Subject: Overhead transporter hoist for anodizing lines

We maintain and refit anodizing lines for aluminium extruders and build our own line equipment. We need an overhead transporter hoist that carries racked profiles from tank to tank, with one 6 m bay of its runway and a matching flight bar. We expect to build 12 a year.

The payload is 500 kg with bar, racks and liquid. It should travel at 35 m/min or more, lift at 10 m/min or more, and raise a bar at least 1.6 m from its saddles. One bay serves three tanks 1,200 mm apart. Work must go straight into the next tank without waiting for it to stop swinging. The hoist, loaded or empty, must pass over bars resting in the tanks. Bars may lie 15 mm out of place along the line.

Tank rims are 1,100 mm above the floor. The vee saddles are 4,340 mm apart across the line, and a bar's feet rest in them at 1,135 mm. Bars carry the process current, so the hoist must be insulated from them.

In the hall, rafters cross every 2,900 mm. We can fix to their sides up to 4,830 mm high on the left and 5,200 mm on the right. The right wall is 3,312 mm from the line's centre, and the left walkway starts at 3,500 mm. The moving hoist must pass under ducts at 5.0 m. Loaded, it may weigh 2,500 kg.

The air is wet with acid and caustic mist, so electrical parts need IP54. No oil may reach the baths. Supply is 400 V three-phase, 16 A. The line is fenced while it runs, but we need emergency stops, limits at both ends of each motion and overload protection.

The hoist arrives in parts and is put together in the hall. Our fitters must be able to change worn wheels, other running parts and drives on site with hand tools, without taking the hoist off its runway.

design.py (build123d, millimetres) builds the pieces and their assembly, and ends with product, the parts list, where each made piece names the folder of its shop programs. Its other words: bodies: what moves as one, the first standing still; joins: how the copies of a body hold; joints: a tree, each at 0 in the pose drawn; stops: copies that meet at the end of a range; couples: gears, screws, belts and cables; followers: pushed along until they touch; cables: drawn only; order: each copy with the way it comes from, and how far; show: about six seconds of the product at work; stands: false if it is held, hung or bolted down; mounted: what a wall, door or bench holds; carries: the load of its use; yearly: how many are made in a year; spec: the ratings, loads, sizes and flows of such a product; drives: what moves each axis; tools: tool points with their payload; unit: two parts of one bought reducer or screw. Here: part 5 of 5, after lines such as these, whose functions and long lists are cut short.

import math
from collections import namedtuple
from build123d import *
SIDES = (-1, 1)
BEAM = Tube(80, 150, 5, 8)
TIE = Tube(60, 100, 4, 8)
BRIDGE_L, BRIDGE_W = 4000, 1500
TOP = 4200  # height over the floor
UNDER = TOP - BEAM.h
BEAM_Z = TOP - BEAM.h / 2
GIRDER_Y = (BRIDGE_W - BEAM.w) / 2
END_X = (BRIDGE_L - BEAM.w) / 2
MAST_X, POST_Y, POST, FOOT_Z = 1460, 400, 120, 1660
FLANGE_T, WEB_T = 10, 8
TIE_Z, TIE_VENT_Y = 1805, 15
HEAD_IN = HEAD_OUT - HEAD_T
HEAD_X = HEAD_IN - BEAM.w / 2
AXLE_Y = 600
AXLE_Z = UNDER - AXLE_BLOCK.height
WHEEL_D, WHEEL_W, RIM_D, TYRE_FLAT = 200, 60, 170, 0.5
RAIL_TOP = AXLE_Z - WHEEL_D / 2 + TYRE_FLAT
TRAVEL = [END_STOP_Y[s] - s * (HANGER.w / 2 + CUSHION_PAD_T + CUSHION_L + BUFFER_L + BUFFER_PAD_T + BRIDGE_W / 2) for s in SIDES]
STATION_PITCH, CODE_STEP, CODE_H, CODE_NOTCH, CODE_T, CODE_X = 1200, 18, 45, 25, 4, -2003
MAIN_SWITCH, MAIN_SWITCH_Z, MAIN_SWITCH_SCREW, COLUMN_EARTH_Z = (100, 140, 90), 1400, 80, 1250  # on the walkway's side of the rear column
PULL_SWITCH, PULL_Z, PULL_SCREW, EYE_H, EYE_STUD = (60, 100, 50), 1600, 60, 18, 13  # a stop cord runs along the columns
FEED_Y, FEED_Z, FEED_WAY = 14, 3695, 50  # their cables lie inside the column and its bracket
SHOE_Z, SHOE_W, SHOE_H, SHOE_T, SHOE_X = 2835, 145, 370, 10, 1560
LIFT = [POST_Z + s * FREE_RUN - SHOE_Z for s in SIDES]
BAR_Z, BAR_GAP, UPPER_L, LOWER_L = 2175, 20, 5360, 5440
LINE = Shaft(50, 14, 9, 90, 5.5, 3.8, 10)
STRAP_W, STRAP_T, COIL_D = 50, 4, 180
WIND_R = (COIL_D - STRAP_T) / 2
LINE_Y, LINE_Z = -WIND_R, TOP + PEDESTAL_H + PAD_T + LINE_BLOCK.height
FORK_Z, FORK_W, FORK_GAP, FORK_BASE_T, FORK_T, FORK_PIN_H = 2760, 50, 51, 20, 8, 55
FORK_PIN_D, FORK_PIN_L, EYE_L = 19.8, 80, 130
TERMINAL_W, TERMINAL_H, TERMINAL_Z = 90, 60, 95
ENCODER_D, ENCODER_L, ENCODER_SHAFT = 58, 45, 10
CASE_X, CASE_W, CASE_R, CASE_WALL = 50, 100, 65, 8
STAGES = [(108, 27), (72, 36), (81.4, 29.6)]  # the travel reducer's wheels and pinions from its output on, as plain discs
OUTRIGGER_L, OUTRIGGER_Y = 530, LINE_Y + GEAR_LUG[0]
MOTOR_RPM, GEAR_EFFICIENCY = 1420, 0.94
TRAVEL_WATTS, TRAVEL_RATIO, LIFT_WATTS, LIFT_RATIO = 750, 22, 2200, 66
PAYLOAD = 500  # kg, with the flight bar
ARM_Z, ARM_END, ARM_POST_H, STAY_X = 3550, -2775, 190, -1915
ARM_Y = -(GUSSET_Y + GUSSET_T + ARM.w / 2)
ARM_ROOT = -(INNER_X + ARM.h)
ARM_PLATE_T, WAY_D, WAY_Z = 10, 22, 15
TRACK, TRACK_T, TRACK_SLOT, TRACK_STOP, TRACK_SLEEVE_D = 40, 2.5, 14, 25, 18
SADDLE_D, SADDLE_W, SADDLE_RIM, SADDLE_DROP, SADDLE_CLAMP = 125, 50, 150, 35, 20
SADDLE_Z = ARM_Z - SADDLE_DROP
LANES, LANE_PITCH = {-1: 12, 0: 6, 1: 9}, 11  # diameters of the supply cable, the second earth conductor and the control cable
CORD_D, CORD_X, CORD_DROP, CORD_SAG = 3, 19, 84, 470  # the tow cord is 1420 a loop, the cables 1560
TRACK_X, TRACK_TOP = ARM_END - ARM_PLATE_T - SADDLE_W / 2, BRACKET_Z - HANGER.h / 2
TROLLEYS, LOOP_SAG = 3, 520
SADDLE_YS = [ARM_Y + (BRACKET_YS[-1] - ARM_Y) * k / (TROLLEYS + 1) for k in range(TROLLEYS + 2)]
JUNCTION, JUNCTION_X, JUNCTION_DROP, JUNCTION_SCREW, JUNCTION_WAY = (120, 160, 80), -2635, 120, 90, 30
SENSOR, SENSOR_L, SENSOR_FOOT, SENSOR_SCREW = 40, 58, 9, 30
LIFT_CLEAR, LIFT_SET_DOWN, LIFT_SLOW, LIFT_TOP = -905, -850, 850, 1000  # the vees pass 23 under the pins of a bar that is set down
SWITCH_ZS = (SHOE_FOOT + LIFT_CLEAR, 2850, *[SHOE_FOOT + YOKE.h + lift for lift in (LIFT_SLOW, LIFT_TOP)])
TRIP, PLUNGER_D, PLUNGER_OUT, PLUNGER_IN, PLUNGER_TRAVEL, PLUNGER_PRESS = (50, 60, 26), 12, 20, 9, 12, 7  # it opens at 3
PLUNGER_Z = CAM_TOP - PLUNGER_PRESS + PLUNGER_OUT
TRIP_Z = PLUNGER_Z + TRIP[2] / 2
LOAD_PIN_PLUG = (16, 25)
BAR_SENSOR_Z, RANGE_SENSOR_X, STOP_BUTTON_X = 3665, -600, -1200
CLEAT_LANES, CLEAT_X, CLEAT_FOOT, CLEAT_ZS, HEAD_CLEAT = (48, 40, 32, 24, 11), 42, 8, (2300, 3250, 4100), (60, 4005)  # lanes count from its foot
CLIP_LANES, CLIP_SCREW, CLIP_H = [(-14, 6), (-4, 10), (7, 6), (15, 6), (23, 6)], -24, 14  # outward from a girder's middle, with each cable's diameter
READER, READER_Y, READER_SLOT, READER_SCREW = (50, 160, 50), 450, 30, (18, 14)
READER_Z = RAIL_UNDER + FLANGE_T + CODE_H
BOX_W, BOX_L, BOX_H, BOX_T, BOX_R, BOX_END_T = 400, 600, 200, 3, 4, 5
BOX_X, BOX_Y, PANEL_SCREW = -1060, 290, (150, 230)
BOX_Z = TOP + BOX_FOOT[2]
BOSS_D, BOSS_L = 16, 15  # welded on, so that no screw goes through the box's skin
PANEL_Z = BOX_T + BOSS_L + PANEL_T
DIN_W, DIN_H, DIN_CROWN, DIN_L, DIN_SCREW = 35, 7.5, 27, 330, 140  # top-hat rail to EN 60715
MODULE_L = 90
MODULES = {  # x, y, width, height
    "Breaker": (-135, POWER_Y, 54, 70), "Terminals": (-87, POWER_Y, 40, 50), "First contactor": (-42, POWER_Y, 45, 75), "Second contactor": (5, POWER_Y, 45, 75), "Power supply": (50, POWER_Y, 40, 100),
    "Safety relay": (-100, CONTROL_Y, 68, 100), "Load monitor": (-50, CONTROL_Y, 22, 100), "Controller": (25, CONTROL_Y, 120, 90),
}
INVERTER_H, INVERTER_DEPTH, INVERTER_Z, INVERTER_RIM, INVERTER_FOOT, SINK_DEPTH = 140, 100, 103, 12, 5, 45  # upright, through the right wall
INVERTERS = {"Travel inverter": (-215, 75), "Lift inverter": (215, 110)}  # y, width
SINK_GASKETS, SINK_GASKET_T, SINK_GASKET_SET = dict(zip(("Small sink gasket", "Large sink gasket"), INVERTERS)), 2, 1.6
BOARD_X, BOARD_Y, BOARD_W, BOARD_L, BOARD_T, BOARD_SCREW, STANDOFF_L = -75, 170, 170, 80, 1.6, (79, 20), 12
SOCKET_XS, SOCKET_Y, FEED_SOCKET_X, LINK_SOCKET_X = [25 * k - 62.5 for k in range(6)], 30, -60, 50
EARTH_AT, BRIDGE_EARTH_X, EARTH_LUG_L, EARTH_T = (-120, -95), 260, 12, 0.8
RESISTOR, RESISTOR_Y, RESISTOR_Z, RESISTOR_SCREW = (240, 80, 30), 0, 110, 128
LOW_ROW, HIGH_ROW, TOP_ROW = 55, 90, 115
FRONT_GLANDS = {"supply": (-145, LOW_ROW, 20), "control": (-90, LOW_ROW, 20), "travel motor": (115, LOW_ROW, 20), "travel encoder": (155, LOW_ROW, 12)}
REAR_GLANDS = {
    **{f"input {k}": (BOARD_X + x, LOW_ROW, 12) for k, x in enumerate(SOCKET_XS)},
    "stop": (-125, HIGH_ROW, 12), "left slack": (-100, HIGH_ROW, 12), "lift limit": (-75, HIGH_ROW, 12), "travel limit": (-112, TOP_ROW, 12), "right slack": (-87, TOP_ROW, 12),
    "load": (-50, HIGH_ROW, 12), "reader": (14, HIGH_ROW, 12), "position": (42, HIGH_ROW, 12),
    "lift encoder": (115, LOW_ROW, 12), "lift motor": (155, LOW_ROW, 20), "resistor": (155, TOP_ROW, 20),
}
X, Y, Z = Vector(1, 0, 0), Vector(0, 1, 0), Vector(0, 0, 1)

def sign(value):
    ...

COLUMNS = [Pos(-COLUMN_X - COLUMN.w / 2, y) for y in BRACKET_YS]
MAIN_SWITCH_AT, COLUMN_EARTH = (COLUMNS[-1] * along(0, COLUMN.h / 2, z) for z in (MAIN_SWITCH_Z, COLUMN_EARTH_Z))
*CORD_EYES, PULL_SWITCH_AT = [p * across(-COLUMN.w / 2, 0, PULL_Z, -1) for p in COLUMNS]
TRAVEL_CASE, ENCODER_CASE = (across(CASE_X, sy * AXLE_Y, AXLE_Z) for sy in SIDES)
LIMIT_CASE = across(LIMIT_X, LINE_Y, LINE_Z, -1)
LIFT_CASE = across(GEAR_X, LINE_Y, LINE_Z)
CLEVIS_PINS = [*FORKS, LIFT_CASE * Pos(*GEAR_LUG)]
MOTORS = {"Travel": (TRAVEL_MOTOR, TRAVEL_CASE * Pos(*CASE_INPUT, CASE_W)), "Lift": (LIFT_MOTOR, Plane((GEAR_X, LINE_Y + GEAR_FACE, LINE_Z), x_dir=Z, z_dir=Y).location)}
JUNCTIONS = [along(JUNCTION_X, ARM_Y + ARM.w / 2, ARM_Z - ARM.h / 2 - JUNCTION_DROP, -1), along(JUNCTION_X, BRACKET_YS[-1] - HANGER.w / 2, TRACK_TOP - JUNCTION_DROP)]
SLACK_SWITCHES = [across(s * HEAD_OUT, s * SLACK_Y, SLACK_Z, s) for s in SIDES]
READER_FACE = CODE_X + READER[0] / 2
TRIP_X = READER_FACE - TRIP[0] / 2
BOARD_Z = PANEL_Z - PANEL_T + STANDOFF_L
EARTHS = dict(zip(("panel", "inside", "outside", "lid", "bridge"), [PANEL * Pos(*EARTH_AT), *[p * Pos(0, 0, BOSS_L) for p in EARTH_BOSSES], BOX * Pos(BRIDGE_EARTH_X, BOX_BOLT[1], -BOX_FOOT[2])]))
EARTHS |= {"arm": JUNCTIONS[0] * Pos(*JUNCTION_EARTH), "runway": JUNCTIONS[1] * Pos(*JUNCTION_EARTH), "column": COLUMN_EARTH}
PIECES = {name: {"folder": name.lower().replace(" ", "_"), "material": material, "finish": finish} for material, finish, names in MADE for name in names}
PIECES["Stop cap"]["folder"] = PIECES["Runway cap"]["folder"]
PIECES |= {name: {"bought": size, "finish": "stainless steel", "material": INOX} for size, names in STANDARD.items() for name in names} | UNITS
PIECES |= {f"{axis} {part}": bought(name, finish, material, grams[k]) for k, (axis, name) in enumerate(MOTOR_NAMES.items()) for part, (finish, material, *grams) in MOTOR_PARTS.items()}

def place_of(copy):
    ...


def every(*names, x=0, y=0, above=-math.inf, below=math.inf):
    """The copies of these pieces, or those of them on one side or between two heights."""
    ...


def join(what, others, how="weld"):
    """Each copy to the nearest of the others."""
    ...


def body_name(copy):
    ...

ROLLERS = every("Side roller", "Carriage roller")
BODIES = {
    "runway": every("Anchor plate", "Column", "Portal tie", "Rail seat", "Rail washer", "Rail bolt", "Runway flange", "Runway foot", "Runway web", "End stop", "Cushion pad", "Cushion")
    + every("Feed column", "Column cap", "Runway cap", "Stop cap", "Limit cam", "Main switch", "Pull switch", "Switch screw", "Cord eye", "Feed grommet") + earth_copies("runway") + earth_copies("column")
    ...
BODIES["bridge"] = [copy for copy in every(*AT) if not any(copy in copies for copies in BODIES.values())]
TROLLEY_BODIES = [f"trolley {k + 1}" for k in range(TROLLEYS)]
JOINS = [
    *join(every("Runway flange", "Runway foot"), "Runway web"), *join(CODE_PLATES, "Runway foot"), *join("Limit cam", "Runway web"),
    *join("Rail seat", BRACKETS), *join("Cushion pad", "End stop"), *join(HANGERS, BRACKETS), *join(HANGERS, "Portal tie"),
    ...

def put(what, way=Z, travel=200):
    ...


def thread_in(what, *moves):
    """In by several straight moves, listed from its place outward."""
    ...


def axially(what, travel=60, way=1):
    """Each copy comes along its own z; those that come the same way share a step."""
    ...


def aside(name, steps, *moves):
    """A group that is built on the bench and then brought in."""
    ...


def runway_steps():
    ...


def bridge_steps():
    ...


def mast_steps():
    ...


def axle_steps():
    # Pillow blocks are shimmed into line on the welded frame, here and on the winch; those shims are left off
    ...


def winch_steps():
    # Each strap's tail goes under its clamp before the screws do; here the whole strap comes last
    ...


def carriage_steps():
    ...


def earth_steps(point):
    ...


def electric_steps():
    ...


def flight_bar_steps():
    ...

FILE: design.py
ORDER = [
    *runway_steps(),
    *aside("hoist", [*bridge_steps(), *mast_steps(), *axle_steps(), *winch_steps(), *electric_steps(), *carriage_steps()], Y * -3600),
    *[put(every("End stop", y=s), Y * s) for s in SIDES], *axially("Stop cap"), *axially("Cushion pad"), *axially("Cushion"),  # welded on site after the runway is painted, and touched up
    put("Festoon track", -X, 60), put("Track screw", -Z), put("Trolley", Y, 3100), *[put(every("Track sleeve", y=s), Y * s, 60) for s in SIDES], put("Track stop", -X, 70), put("Track nut", X, 40), put("Cable saddle", -Z), put("Saddle screw", -X, 65),
    put("Feed grommet", -Z, 30), *axially("Junction box", 100), *axially("Junction screw"), *earth_steps("runway"), *earth_steps("column"),
    *axially(every("Main switch", "Pull switch", "Cord eye")), *axially("Switch screw"), thread_in(every("Travel limit", "Limit plunger"), Y * -150, X * 200, Z * -400), put("Limit screw", X),
    *flight_bar_steps(),
]


# Cables


def run(body, d, *corners):
    """A cable's way through corners, each rounded to over three diameters."""
    points = [Vector(c) for c in corners]
    ways = [(b - a).normalized() for a, b in zip(points, points[1:])]
    through = [(points[0], ways[0])]
    for corner, before, after in zip(points[1:], ways, ways[1:]):
        tangent = 3.5 * d * math.tan(math.radians(before.get_angle(after)) / 2)
        through += [(corner - before * tangent, before), (corner + after * tangent, after)]
    return [[body, [round(v, 2) for v in p], [round(v, 4) for v in way]] for p, way in through + [(points[-1], ways[-1])]]


def cable(d, *corners, finish="black rubber"):
    return {"d": d, "finish": finish, "through": run("bridge", d, *corners)}


def in_box(x, y, z):
    return Vector(BOX_X + x, BOX_Y + y, BOX_Z + z)


def to_unit(gland, unit, lane):
    """From a lane across the bridge, through a gland, to the face of a unit or down on a socket of the board."""
    side = -1 if gland in FRONT_GLANDS else 1
    x, z, _ = (FRONT_GLANDS | REAR_GLANDS)[gland]
    start = Vector(BOX_X + x, lane, BOX_Z + z)
    if unit == "Sensor board":
        return start, in_box(x, BOARD_Y + SOCKET_Y, z), in_box(x, BOARD_Y + SOCKET_Y, BOARD_Z + BOARD_T)
    return start, in_box(x, MODULES[unit][1] + side * MODULE_L / 2 if unit in MODULES else INVERTERS[unit][0] + side * INVERTERS[unit][1] / 2, z)


def terminal(unit, dx=0, dy=0):
    """A point on top of a unit in the box."""
    if unit in MODULES:
        x, y, _, height = MODULES[unit]
        return in_box(x + dx, y + dy, PANEL_Z + DIN_H + height)
    return in_box(BOARD_X + dx, BOARD_Y + dy, BOARD_Z + BOARD_T)


def jumper(d, a, b, height, finish):
    z = BOX_Z + PANEL_Z + height
    return cable(d, a, (a.X, a.Y, z), (b.X, b.Y, z), b, finish=f"{finish} plastic")


def to_inverter(d, a, unit, dy, height, finish):
    """From the top of a unit to the terminals in an inverter's face."""
    end = in_box(BOX_W / 2 + SINK_GASKET_SET - INVERTER_DEPTH, INVERTERS[unit][0] + dy, PANEL_Z + height)
    return cable(d, a, (a.X, a.Y, end.Z), end - X * 4 * d, end, finish=f"{finish} plastic")


SADDLE_BODIES = ["bridge", *TROLLEY_BODIES, "runway"]


def earth_lug(point):
    return (EARTHS[point] * Pos(EARTH_LUG_L, 0, 2 * EARTH_T)).position

def festoon(side):
    """From the tow arm's junction box or earth screw, over each saddle, to the one at the runway's end."""
    d = LANES[side]
    x, r, through = TRACK_X + side * LANE_PITCH, (SADDLE_D + d) / 2 + 0.5, []
    for k, (body, y) in enumerate(zip(SADDLE_BODIES, SADDLE_YS)):
        angles = (-45 if k == 0 else -60, 0, 45 if k > TROLLEYS else 60)
        through += [[body, [x, y + r * math.sin(a), SADDLE_Z + r * math.cos(a)], [0, math.cos(a), -math.sin(a)]] for a in map(math.radians, angles)]
        if k <= TROLLEYS:
            through += [[body, [x, (y + SADDLE_YS[k + 1]) / 2, ARM_Z - LOOP_SAG], [0, 1, 0]]]
    tails = []
    for box, point, y in zip(JUNCTIONS, ("arm", "runway"), (SADDLE_YS[0] - r, SADDLE_YS[-1] + r)):
        end = (box * Pos(0, -JUNCTION[1] / 2, JUNCTION[2] / 2)).position - X * side * JUNCTION_WAY
        lead, low = [end] if side else [earth_lug(point), earth_lug(point) + box.z_axis.direction * 22], end.Z - 90 + 2 * side * LANE_PITCH
        tails.append([*lead, (lead[-1].X, lead[-1].Y, low), (x, y, low), (x, y, SADDLE_Z)])
    return {"d": d, "finish": "black rubber", "through": run("bridge", d, *tails[0]) + through + run("runway", d, *tails[1][::-1])}


def tow_cord():
    """Shorter than the cables, it pulls each trolley."""
    x, through = TRACK_X + CORD_X, []
    for k, (body, y) in enumerate(zip(SADDLE_BODIES, SADDLE_YS)):
        through += [[body, [x, y + s * 6, SADDLE_Z - CORD_DROP], [0, 1, 0]] for s in SIDES]
        if k <= TROLLEYS:
            through += [[body, [x, (y + SADDLE_YS[k + 1]) / 2, SADDLE_Z - CORD_DROP - CORD_SAG], [0, 1, 0]]]
    return {"d": CORD_D, "finish": "stainless steel", "through": through}


def line_cables():
    """Inside the rear bracket and column to the main switch and the stop cord's switch; the column's earth wire; the stop cord."""
    middle, top, ways = COLUMNS[-1].position, JUNCTIONS[1].position.Z + JUNCTION[1] / 2, []
    for s, switch in zip(SIDES, (MAIN_SWITCH_AT.position, PULL_SWITCH_AT.position)):
        x, y, fall = JUNCTION_X + s * JUNCTION_WAY, middle.Y + s * FEED_Y, middle.X - (s + 1) * FEED_Y
        ways += [(LANES[s], "black rubber", [(x, y, top), (x, y, FEED_Z), (fall, y, FEED_Z), (fall, y if s < 0 else middle.Y, switch.Z), switch])]
    lug, start = earth_lug("column"), (MAIN_SWITCH_AT * Pos(EARTH_LUG_L, -MAIN_SWITCH[1] / 2, MAIN_SWITCH[2] / 2)).position
    ways += [(6, "green plastic", [start, (start.X, start.Y, lug.Z), lug])]
    ways += [(4, "red plastic", [(PULL_SWITCH_AT * Pos(PULL_SWITCH[0], 0, EYE_H)).position, (CORD_EYES[0] * Pos(0, 0, EYE_H)).position])]
    return [{"d": d, "finish": finish, "through": run("runway", d, *corners)} for d, finish, corners in ways]


def arm_cable(d, side, gland, unit):
    """Through the tow arm and up the gusset."""
    x, rise, z = JUNCTION_X + side * JUNCTION_WAY, ARM_ROOT + 68 + side * 10, ARM_Z - side * WAY_Z
    start = (x, ARM_Y, JUNCTIONS[0].position.Z + JUNCTION[1] / 2)
    return cable(d, start, (x, ARM_Y, z), (rise, ARM_Y, z), (rise, ARM_Y, TOP + 35 - side * 10), *to_unit(gland, unit, ARM_Y - side * 15), finish="light grey plastic")


def mast_cable(k, lead, gland, unit):
    """Up from the left mast, and behind the box."""
    x, y, z = lead[-1]
    top, lane = TOP + 51 - 7 * k, BOX_Y + BOX_L / 2 + 49 + 7 * k
    return cable(5, *lead, (x, y, top), (x, lane, top), *to_unit(gland, unit, lane))


def over_rear_girder(d, lead, gland, unit):
    """Lies on the rear girder from the last point of lead to the box."""
    (x, lane, z), (across_box, rise, _) = lead[-1], REAR_GLANDS[gland]
    return cable(d, *lead, (BOX_X + across_box + sign(x - BOX_X) * 3 * rise, lane, z), *to_unit(gland, unit, lane))


def girder_lane(side, k):
    """y and z of a cable under the clips."""
    offset, d = CLIP_LANES[k]
    return side * (GIRDER_Y + offset), TOP + d / 2


def motor_cables():
    cables = []
    for k, (d, part) in enumerate(((10, "motor"), (6, "encoder"))):
        start = {axis: (at * (Pos(0, 0, m.length + m.tail + ENCODER_L) if k else Pos(m.fins / 2 + 30, 0, TERMINAL_Z + TERMINAL_W / 2))).position for axis, (m, at) in MOTORS.items()}
        a, b, gland = start["Travel"], start["Lift"], f"travel {part}"
        (lane, z), on, off, x = girder_lane(-1, 1 - k), 660 - 70 * k, -700 + 40 * k, BOX_X + FRONT_GLANDS[gland][0]
        to_box = [(off, lane, z), (x, OUTRIGGER_Y - 50, z), (x, OUTRIGGER_Y + 50, z), *to_unit(gland, "Travel inverter", BOX_Y - BOX_L / 2 - 100)]
        cables += [cable(d, a, (on, a.Y, a.Z), (on, lane + 70, z), (on, lane, z), *to_box)]
        lane, z = girder_lane(1, 1 + k)
        cables += [over_rear_girder(d, [b, (b.X, lane, b.Z), (b.X - 80 * (1 - k), lane, z)], f"lift {part}", "Lift inverter")]
    return cables


def sensor_cables():
    riser, ys = -MAST_X - CLEAT_X, [POST_Y - WEB_T / 2 - lane for lane in CLEAT_LANES]
    cables = [mast_cable(k, [(-MAST_X - SENSOR / 2, ys[k], h), (riser, ys[k], h)], f"input {k + 1}", "Sensor board") for k, h in enumerate(SWITCH_ZS)]
    cables += [mast_cable(4, [(STOP_BUTTON_X, POST_Y + TIE.w / 2, TIE_Z), (STOP_BUTTON_X, ys[-1], TIE_Z), (riser, ys[-1], TIE_Z)], "stop", "Safety relay")]
    x, gap, y, lane = CLEAT_LANES[2] - HEAD_IN, -HEAD_X + BEAM.w / 2 + 15, HEAD_CLEAT[0] + CLEAT_X, BOX_Y + BOX_L / 2 + 42
    lead = [(x, SENSOR / 2, BAR_SENSOR_Z), (x, y, BAR_SENSOR_Z), (x, y, UNDER - 15), (gap, y, UNDER - 15), (gap, y, BOX_Z + LOW_ROW), (gap, lane, BOX_Z + LOW_ROW)]
    cables += [cable(5, *lead, *to_unit("input 0", "Sensor board", lane))]
    x, y, lane, z = RANGE_SENSOR_X - SENSOR / 2, BRIDGE_W / 2 + 25, GIRDER_Y + 28, TOP + 8
    cables += [over_rear_girder(5, [(x, y, BEAM_Z), (x - 40, y, BEAM_Z), (x - 40, y, z), (x - 40, lane, z)], "input 5", "Sensor board")]
    (lane, z), x, y, h = girder_lane(1, 0), BEAM.w / 2 - END_X + 10, READER_Y + 42, READER_Z + READER_SCREW[1]
    cables += [over_rear_girder(6, [(READER_FACE, y, h), (x, y, h), (x, y, z), (x, lane, z)], "reader", "Controller")]
    x = CASE_X + CASE_W / 2 + 20
    cables += [over_rear_girder(6, [(x, AXLE_Y, AXLE_Z + 55), (x, AXLE_Y, z), (x, lane, z)], "position", "Controller")]
    start, lane = in_box(BOX_W / 2 + BOSS_L + RESISTOR[2], RESISTOR_Y + RESISTOR[0] / 2 - 20, RESISTOR_Z - 35), BOX_Y + BOX_L / 2 + 60
    out = start + X * 45
    return cables + [cable(8, start, out, (out.X, lane, out.Z), *to_unit("resistor", "Lift inverter", lane))]


def safety_cables():
    """The slack switches, both final limits and the load pin, each by a cable of its own."""
    left, right = ((p * Pos(SENSOR / 2, 0, SENSOR_L / 2)).position for p in SLACK_SWITCHES)
    limit, lane = (LIMIT_CASE * Pos(-(LINE.d + 70) / 2, 0, CASE_W / 2)).position, BOX_Y + BOX_L / 2 + 84
    cables = [mast_cable(6, [left, left - Y * 25], "left slack", "Safety relay")]
    cables += [cable(5, limit, limit + Y * 40, (limit.X, limit.Y + 120, TOP + 10), (limit.X, lane, TOP + 10), *to_unit("lift limit", "Safety relay", lane))]
    lane, z = girder_lane(1, 3)
    cables += [over_rear_girder(6, [right, right + Y * 25, (right.X, right.Y + 25, z + 12), (right.X, lane, z + 12), (right.X - 40, lane, z)], "right slack", "Safety relay")]
    (lane, z), pin, x = girder_lane(1, 4), (CLEVIS_PINS[-1] * Pos(0, 0, FORK_PIN_L / 2 + LOAD_PIN_PLUG[1])).position, END_X - BEAM.w / 2 + 12
    cables += [over_rear_girder(6, [pin, (x, pin.Y, pin.Z), (x, pin.Y + 120, z), (x, lane, z)], "load", "Load monitor")]
    (lane, z), x, y = girder_lane(1, 2), BEAM.w / 2 - END_X + 20, READER_Y + TRIP[1] / 2
    lead = [(TRIP_X, y, TRIP_Z), (TRIP_X, y + 25, TRIP_Z), (x, y + 25, TRIP_Z), (x, y + 25, z + 8), (x, lane, z + 8), (x + 80, lane, z)]
    return cables + [over_rear_girder(6, lead, "travel limit", "Safety relay")]


def box_wires():
    link_a, link_b = (in_box(BOX_W / 2 - INVERTER_DEPTH / 2, y - sign(y) * width / 2, INVERTER_Z + 40) for y, width in INVERTERS.values())
    return [
        to_inverter(7, terminal("Breaker", -15, 30), "Lift inverter", -45, 146, "black"),
        to_inverter(7, terminal("Breaker", 0, -30), "Travel inverter", -25, 146, "black"),
        cable(7, link_a, link_b, finish="black plastic"),
        jumper(5, terminal("Breaker", 15, 0), terminal("Power supply", -8, 0), 132, "black"),
        jumper(4, terminal("Terminals", 8, 12), terminal("Controller", -30, -12), 155, "grey"),
        jumper(3, terminal("Terminals", -8, 12), terminal("Safety relay", -20, -30), 145, "red"),
        jumper(3, terminal("Power supply", -8, 30), terminal("Safety relay", 20, -30), 135, "blue"),
        jumper(3, terminal("Power supply", 2, 30), terminal("Controller", 0, -30), 140, "blue"),
        jumper(4, terminal("Power supply", 12, 30), terminal("Sensor board", FEED_SOCKET_X, -SOCKET_Y), 128, "blue"),
        jumper(4, terminal("Load monitor", 0, 0), terminal("Safety relay", 10, 0), 125, "red"),
        jumper(3, terminal("Safety relay", -10, -15), terminal("First contactor", 0, 30), 122, "red"),
        jumper(3, terminal("Safety relay", 10, -15), terminal("Second contactor", 0, 30), 122, "red"),
        jumper(4, terminal("First contactor", 0, -15), terminal("Second contactor", 0, -15), 105, "black"),
        to_inverter(4, terminal("First contactor", -10, -32), "Travel inverter", -12, 125, "black"),
        to_inverter(4, terminal("Second contactor", 10, 15), "Lift inverter", -32, 132, "black"),
        to_inverter(3, terminal("Safety relay", 0, -36), "Travel inverter", 10, 140, "red"),
        to_inverter(3, terminal("Safety relay", 0, 32), "Lift inverter", 0, 140, "red"),
        to_inverter(4, terminal("Controller", 40, -32), "Travel inverter", 28, 140, "grey"),
        to_inverter(4, terminal("Controller", 20, 32), "Lift inverter", -15, 140, "grey"),
        jumper(5, terminal("Controller", -40, 32), terminal("Sensor board", LINK_SOCKET_X, -SOCKET_Y), 120, "grey"),
    ]


def earth_wires():
    """From the earth terminal to panel, box and lid, the last with slack to tilt the lid up; and from the box to the bridge."""
    lug = {point: earth_lug(point) for point in EARTHS}
    a, b, c = (terminal("Terminals", dx, 36) for dx in (-12, 0, 12))
    inside, outside, lid, bridge, slack = lug["inside"], lug["outside"], lug["lid"], lug["bridge"], in_box(0, -260, 160)
    ways = [
        [a, (a.X, a.Y, inside.Z), (a.X, inside.Y, inside.Z), inside],
        [c, (c.X, c.Y, slack.Z), (c.X, slack.Y, slack.Z), (lid.X, slack.Y, slack.Z), (lid.X, lid.Y, slack.Z), lid],
        [outside, (bridge.X, outside.Y, outside.Z), (bridge.X, bridge.Y, outside.Z), bridge],
    ]
    return [jumper(4, b, lug["panel"], 90, "green"), *[cable(4, *way, finish="green plastic") for way in ways]]


def strap_falls():
    # Coil, fall and eye are one flat strap; its fall is drawn as strands of its thickness side by side
    strands, a = STRAP_W // STRAP_T, math.radians(10)
    coil = (LINE_Y + WIND_R * math.cos(a), LINE_Z + WIND_R * math.sin(a))
    way = [("lift shaft", coil, [0, math.sin(a), -math.cos(a)]), ("bridge", (0, LINE_Z - STRAP_T), [0, 0, -1]), ("lift", (0, FORK_Z + FORK_PIN_H + EYE_L), [0, 0, -1])]
    xs = [s * MAST_X + STRAP_T * (k - (strands - 1) / 2) for s in SIDES for k in range(strands)]
    return [{"d": STRAP_T, "finish": "black fabric", "through": [[body, [x, *at], direction] for body, at, direction in way]} for x in xs]


def hinge(name, on, at):
    return {"name": name, "type": "hinge", "on": on, "moves": name, "at": list(at.position), "axis": list(at.z_axis.direction)}


def drive(axis, watts, ratio, radius, largest):
    turning = MOTOR_RPM / ratio / 60 * 2 * math.pi
    force = watts * GEAR_EFFICIENCY / (turning * largest) * 1000
    return {"joint": axis.lower(), "by": [f"{axis} stator-1", f"{axis} rotor-1"], "rated": round(force), "peak": round(1.5 * force), "speed": round(turning * radius), "brake": True}


TRAIN = [("front axle", "Travel output-1"), ("slow layshaft", "Slow layshaft-1"), ("fast layshaft", "Fast layshaft-1"), ("travel rotor", "Travel input-1")]
FULL_R = WIND_R + STRAP_T * LIFT[1] / (2 * math.pi * WIND_R)
SHARES = [1 - (k + 1) / (TROLLEYS + 1) for k in range(TROLLEYS)]

product = {
    "name": "Overhead plating line gantry hoist",
    "yearly": 12,
    "pieces": PIECES,
    "bodies": BODIES,
    "joins": JOINS,
    "joints": [
        {"name": "travel", "type": "slide", "on": "runway", "moves": "bridge", "at": [0, 0, RAIL_TOP], "axis": [0, 1, 0], "range": TRAVEL},  # the hoist runs the whole line; here the end stops close one bay
        {"name": "lift", "type": "slide", "on": "bridge", "moves": "lift", "at": [0, 0, SHOE_Z], "axis": [0, 0, 1], "range": LIFT},
        hinge("front axle", "bridge", TRAVEL_CASE), hinge("rear axle", "bridge", ENCODER_CASE), hinge("lift shaft", "bridge", LIFT_CASE),
        hinge("slow layshaft", "bridge", place_of("Slow layshaft-1")), hinge("fast layshaft", "bridge", place_of("Fast layshaft-1")),
        *[hinge(f"{axis.lower()} rotor", "bridge", at) for axis, (_, at) in MOTORS.items()],
        *[hinge(body_name(copy), "bridge" if copy.startswith("Side") else "lift", place_of(copy)) for copy in ROLLERS],
        {"name": "limit plunger", "type": "slide", "on": "bridge", "moves": "limit plunger", "at": [TRIP_X, READER_Y, PLUNGER_Z], "axis": [0, 0, 1], "range": [0, PLUNGER_TRAVEL]},
        *[{"name": name, "type": "slide", "on": "runway", "moves": name, "at": [TRACK_X, y, TRACK_TOP - TRACK / 2], "axis": [0, 1, 0]} for name, y in zip(TROLLEY_BODIES, SADDLE_YS[1:])],
    ],
    "stops": [
        {"joint": "travel", "at": TRAVEL[0], "between": ["Buffer-1", "Cushion-1"]}, {"joint": "travel", "at": TRAVEL[1], "between": ["Buffer-2", "Cushion-2"]},
        {"joint": "lift", "at": LIFT[0], "between": ["Carriage roller-1", "Bumper-1"]}, {"joint": "lift", "at": LIFT[1], "between": ["Carriage roller-2", "Bumper-2"]},
    ],
    "couples": [
        {"follows": "front axle", "drive": "travel", "between": ["Tyre-1", "Runway flange-1"], "friction": True},
        {"follows": "rear axle", "drive": "travel", "between": ["Tyre-2", "Runway flange-1"], "friction": True},
        *[{"follows": b[0], "drive": a[0], "ratio": -wheel / pinion, "between": [b[1], a[1]], "unit": True} for a, b, (wheel, pinion) in zip(TRAIN, TRAIN[1:], STAGES)],
        {"follows": "lift shaft", "drive": "lift", "ratio": math.degrees(1 / WIND_R), "cable": True},  # the shaft winds the straps, on a radius that grows from 81 to 96
        {"follows": "lift rotor", "drive": "lift shaft", "ratio": LIFT_RATIO, "between": ["Lift input-1", "Lift output-1"], "unit": True},
        *[{"follows": name, "drive": "travel", "ratio": share, "cable": True} for name, share in zip(TROLLEY_BODIES, SHARES)],  # each is towed only once its loop is taut
        *[{"follows": body_name(a), "drive": "lift", "between": [a, b], "friction": True} for a, b, _ in join("Carriage roller", "Wear strip")],
    ],
    "followers": [{"joint": "limit plunger", "between": every("Limit plunger", "Limit cam"), "toward": -1}],
    "drives": [drive("Travel", TRAVEL_WATTS, TRAVEL_RATIO, WHEEL_D / 2, WHEEL_D / 2), drive("Lift", LIFT_WATTS, LIFT_RATIO, WIND_R, FULL_R)],
    "tools": [{"on": "Lower rail-1", "at": [0, 0, BAR_Z], "payload_kg": PAYLOAD}],
    # Supply rails: 400 V three-phase, 16 A, from the line's cabinet through the main switch on the rear column and the festoon (4 x 2.5 mm2) to the breaker; 24 V, 5 A, from the power supply in the box.
    # Lift motor (4.7 A, 7 A peak): lift inverter, 4 x 1.5 + 2 x 1 mm2 with its brake. Its encoder and the braking resistor: lift inverter, a cable each.
    # Travel motor (1.8 A, 2.7 A peak): travel inverter, 4 x 1.5 + 2 x 1 mm2 with its brake. Its encoder: travel inverter. Both fans sit on the rotors.
    # The two DC links are joined (2 x 2.5 mm2), so the one chopper and resistor take the energy of lowering (11 kJ) and of stopping the travel (0.45 kJ).
    # Each brake's coil is fed from its inverter's brake output through a pole of each contactor, in series; the safety relay holds both in and reads their mirror contacts.
    # Four lift switches, bar sensor and range sensor: 24 V, 30 mA each, a cable each to a keyed socket of the sensor board, and from there to the controller's inputs.
    # Station reader and position encoder: 24 V, a cable each to the controller, which has its orders by the festoon's control cable and commands both inverters by bus.
    # The bar sensor looks down on the flight bar, the range sensor toward the line's other hoist; the board's lamps are read with the lid off.
    # Safety relay, two channels each and past board and controller: stop button; stop cord, by the control cable; lift limit (top and bottom); travel limit (both ends);
    # both slack switches; load monitor, which reads the load pin and opens at 125% of the payload. It cuts the torque of both inverters and drops both contactors.
    # The inverters shed their heat outside (the lift's 90 W, at 40% duty, warm its fins by 35 K); the 45 W that stay in the sealed box keep it 10 K above the hall, and dry.
    # Earth: the supply's fourth core to the earth terminal; from there a wire each to panel, box and lid, a bond to the bridge, and a core in each motor cable.
    # A second conductor of 6 mm2 runs from the main switch to the runway, and by the festoon to the tow arm, on screws of its own.
    "cables": [
        *map(festoon, LANES), tow_cord(), *line_cables(), arm_cable(LANES[-1], -1, "supply", "Breaker"), arm_cable(LANES[1], 1, "control", "Terminals"),
        *motor_cables(), *sensor_cables(), *safety_cables(), *box_wires(), *earth_wires(), *strap_falls(),
    ],
    "order": ORDER,
    "show": [
        {"move": {"lift": LIFT_TOP}, "seconds": 1.2}, {"move": {"travel": -STATION_PITCH}, "seconds": 1}, {"move": {"lift": LIFT_SET_DOWN}, "seconds": 1.5},
        {"move": {"lift": LIFT_TOP}, "seconds": 1.5}, {"move": {"travel": STATION_PITCH}, "seconds": 1.6}, {"move": {"lift": LIFT_SET_DOWN}, "seconds": 1.5},
    ],
    "carries": [{"on": every("Vee liner"), "newtons": round(PAYLOAD * 9.81)}],
    "stands": False,  # the line's barriers, which keep people out of the hoist's way, are left off
    "mounted": every("Anchor plate", x=1),
    "spec": {"grams": 2_260_000, "volts": 400, "watts": 3600, "ip": 54},
}
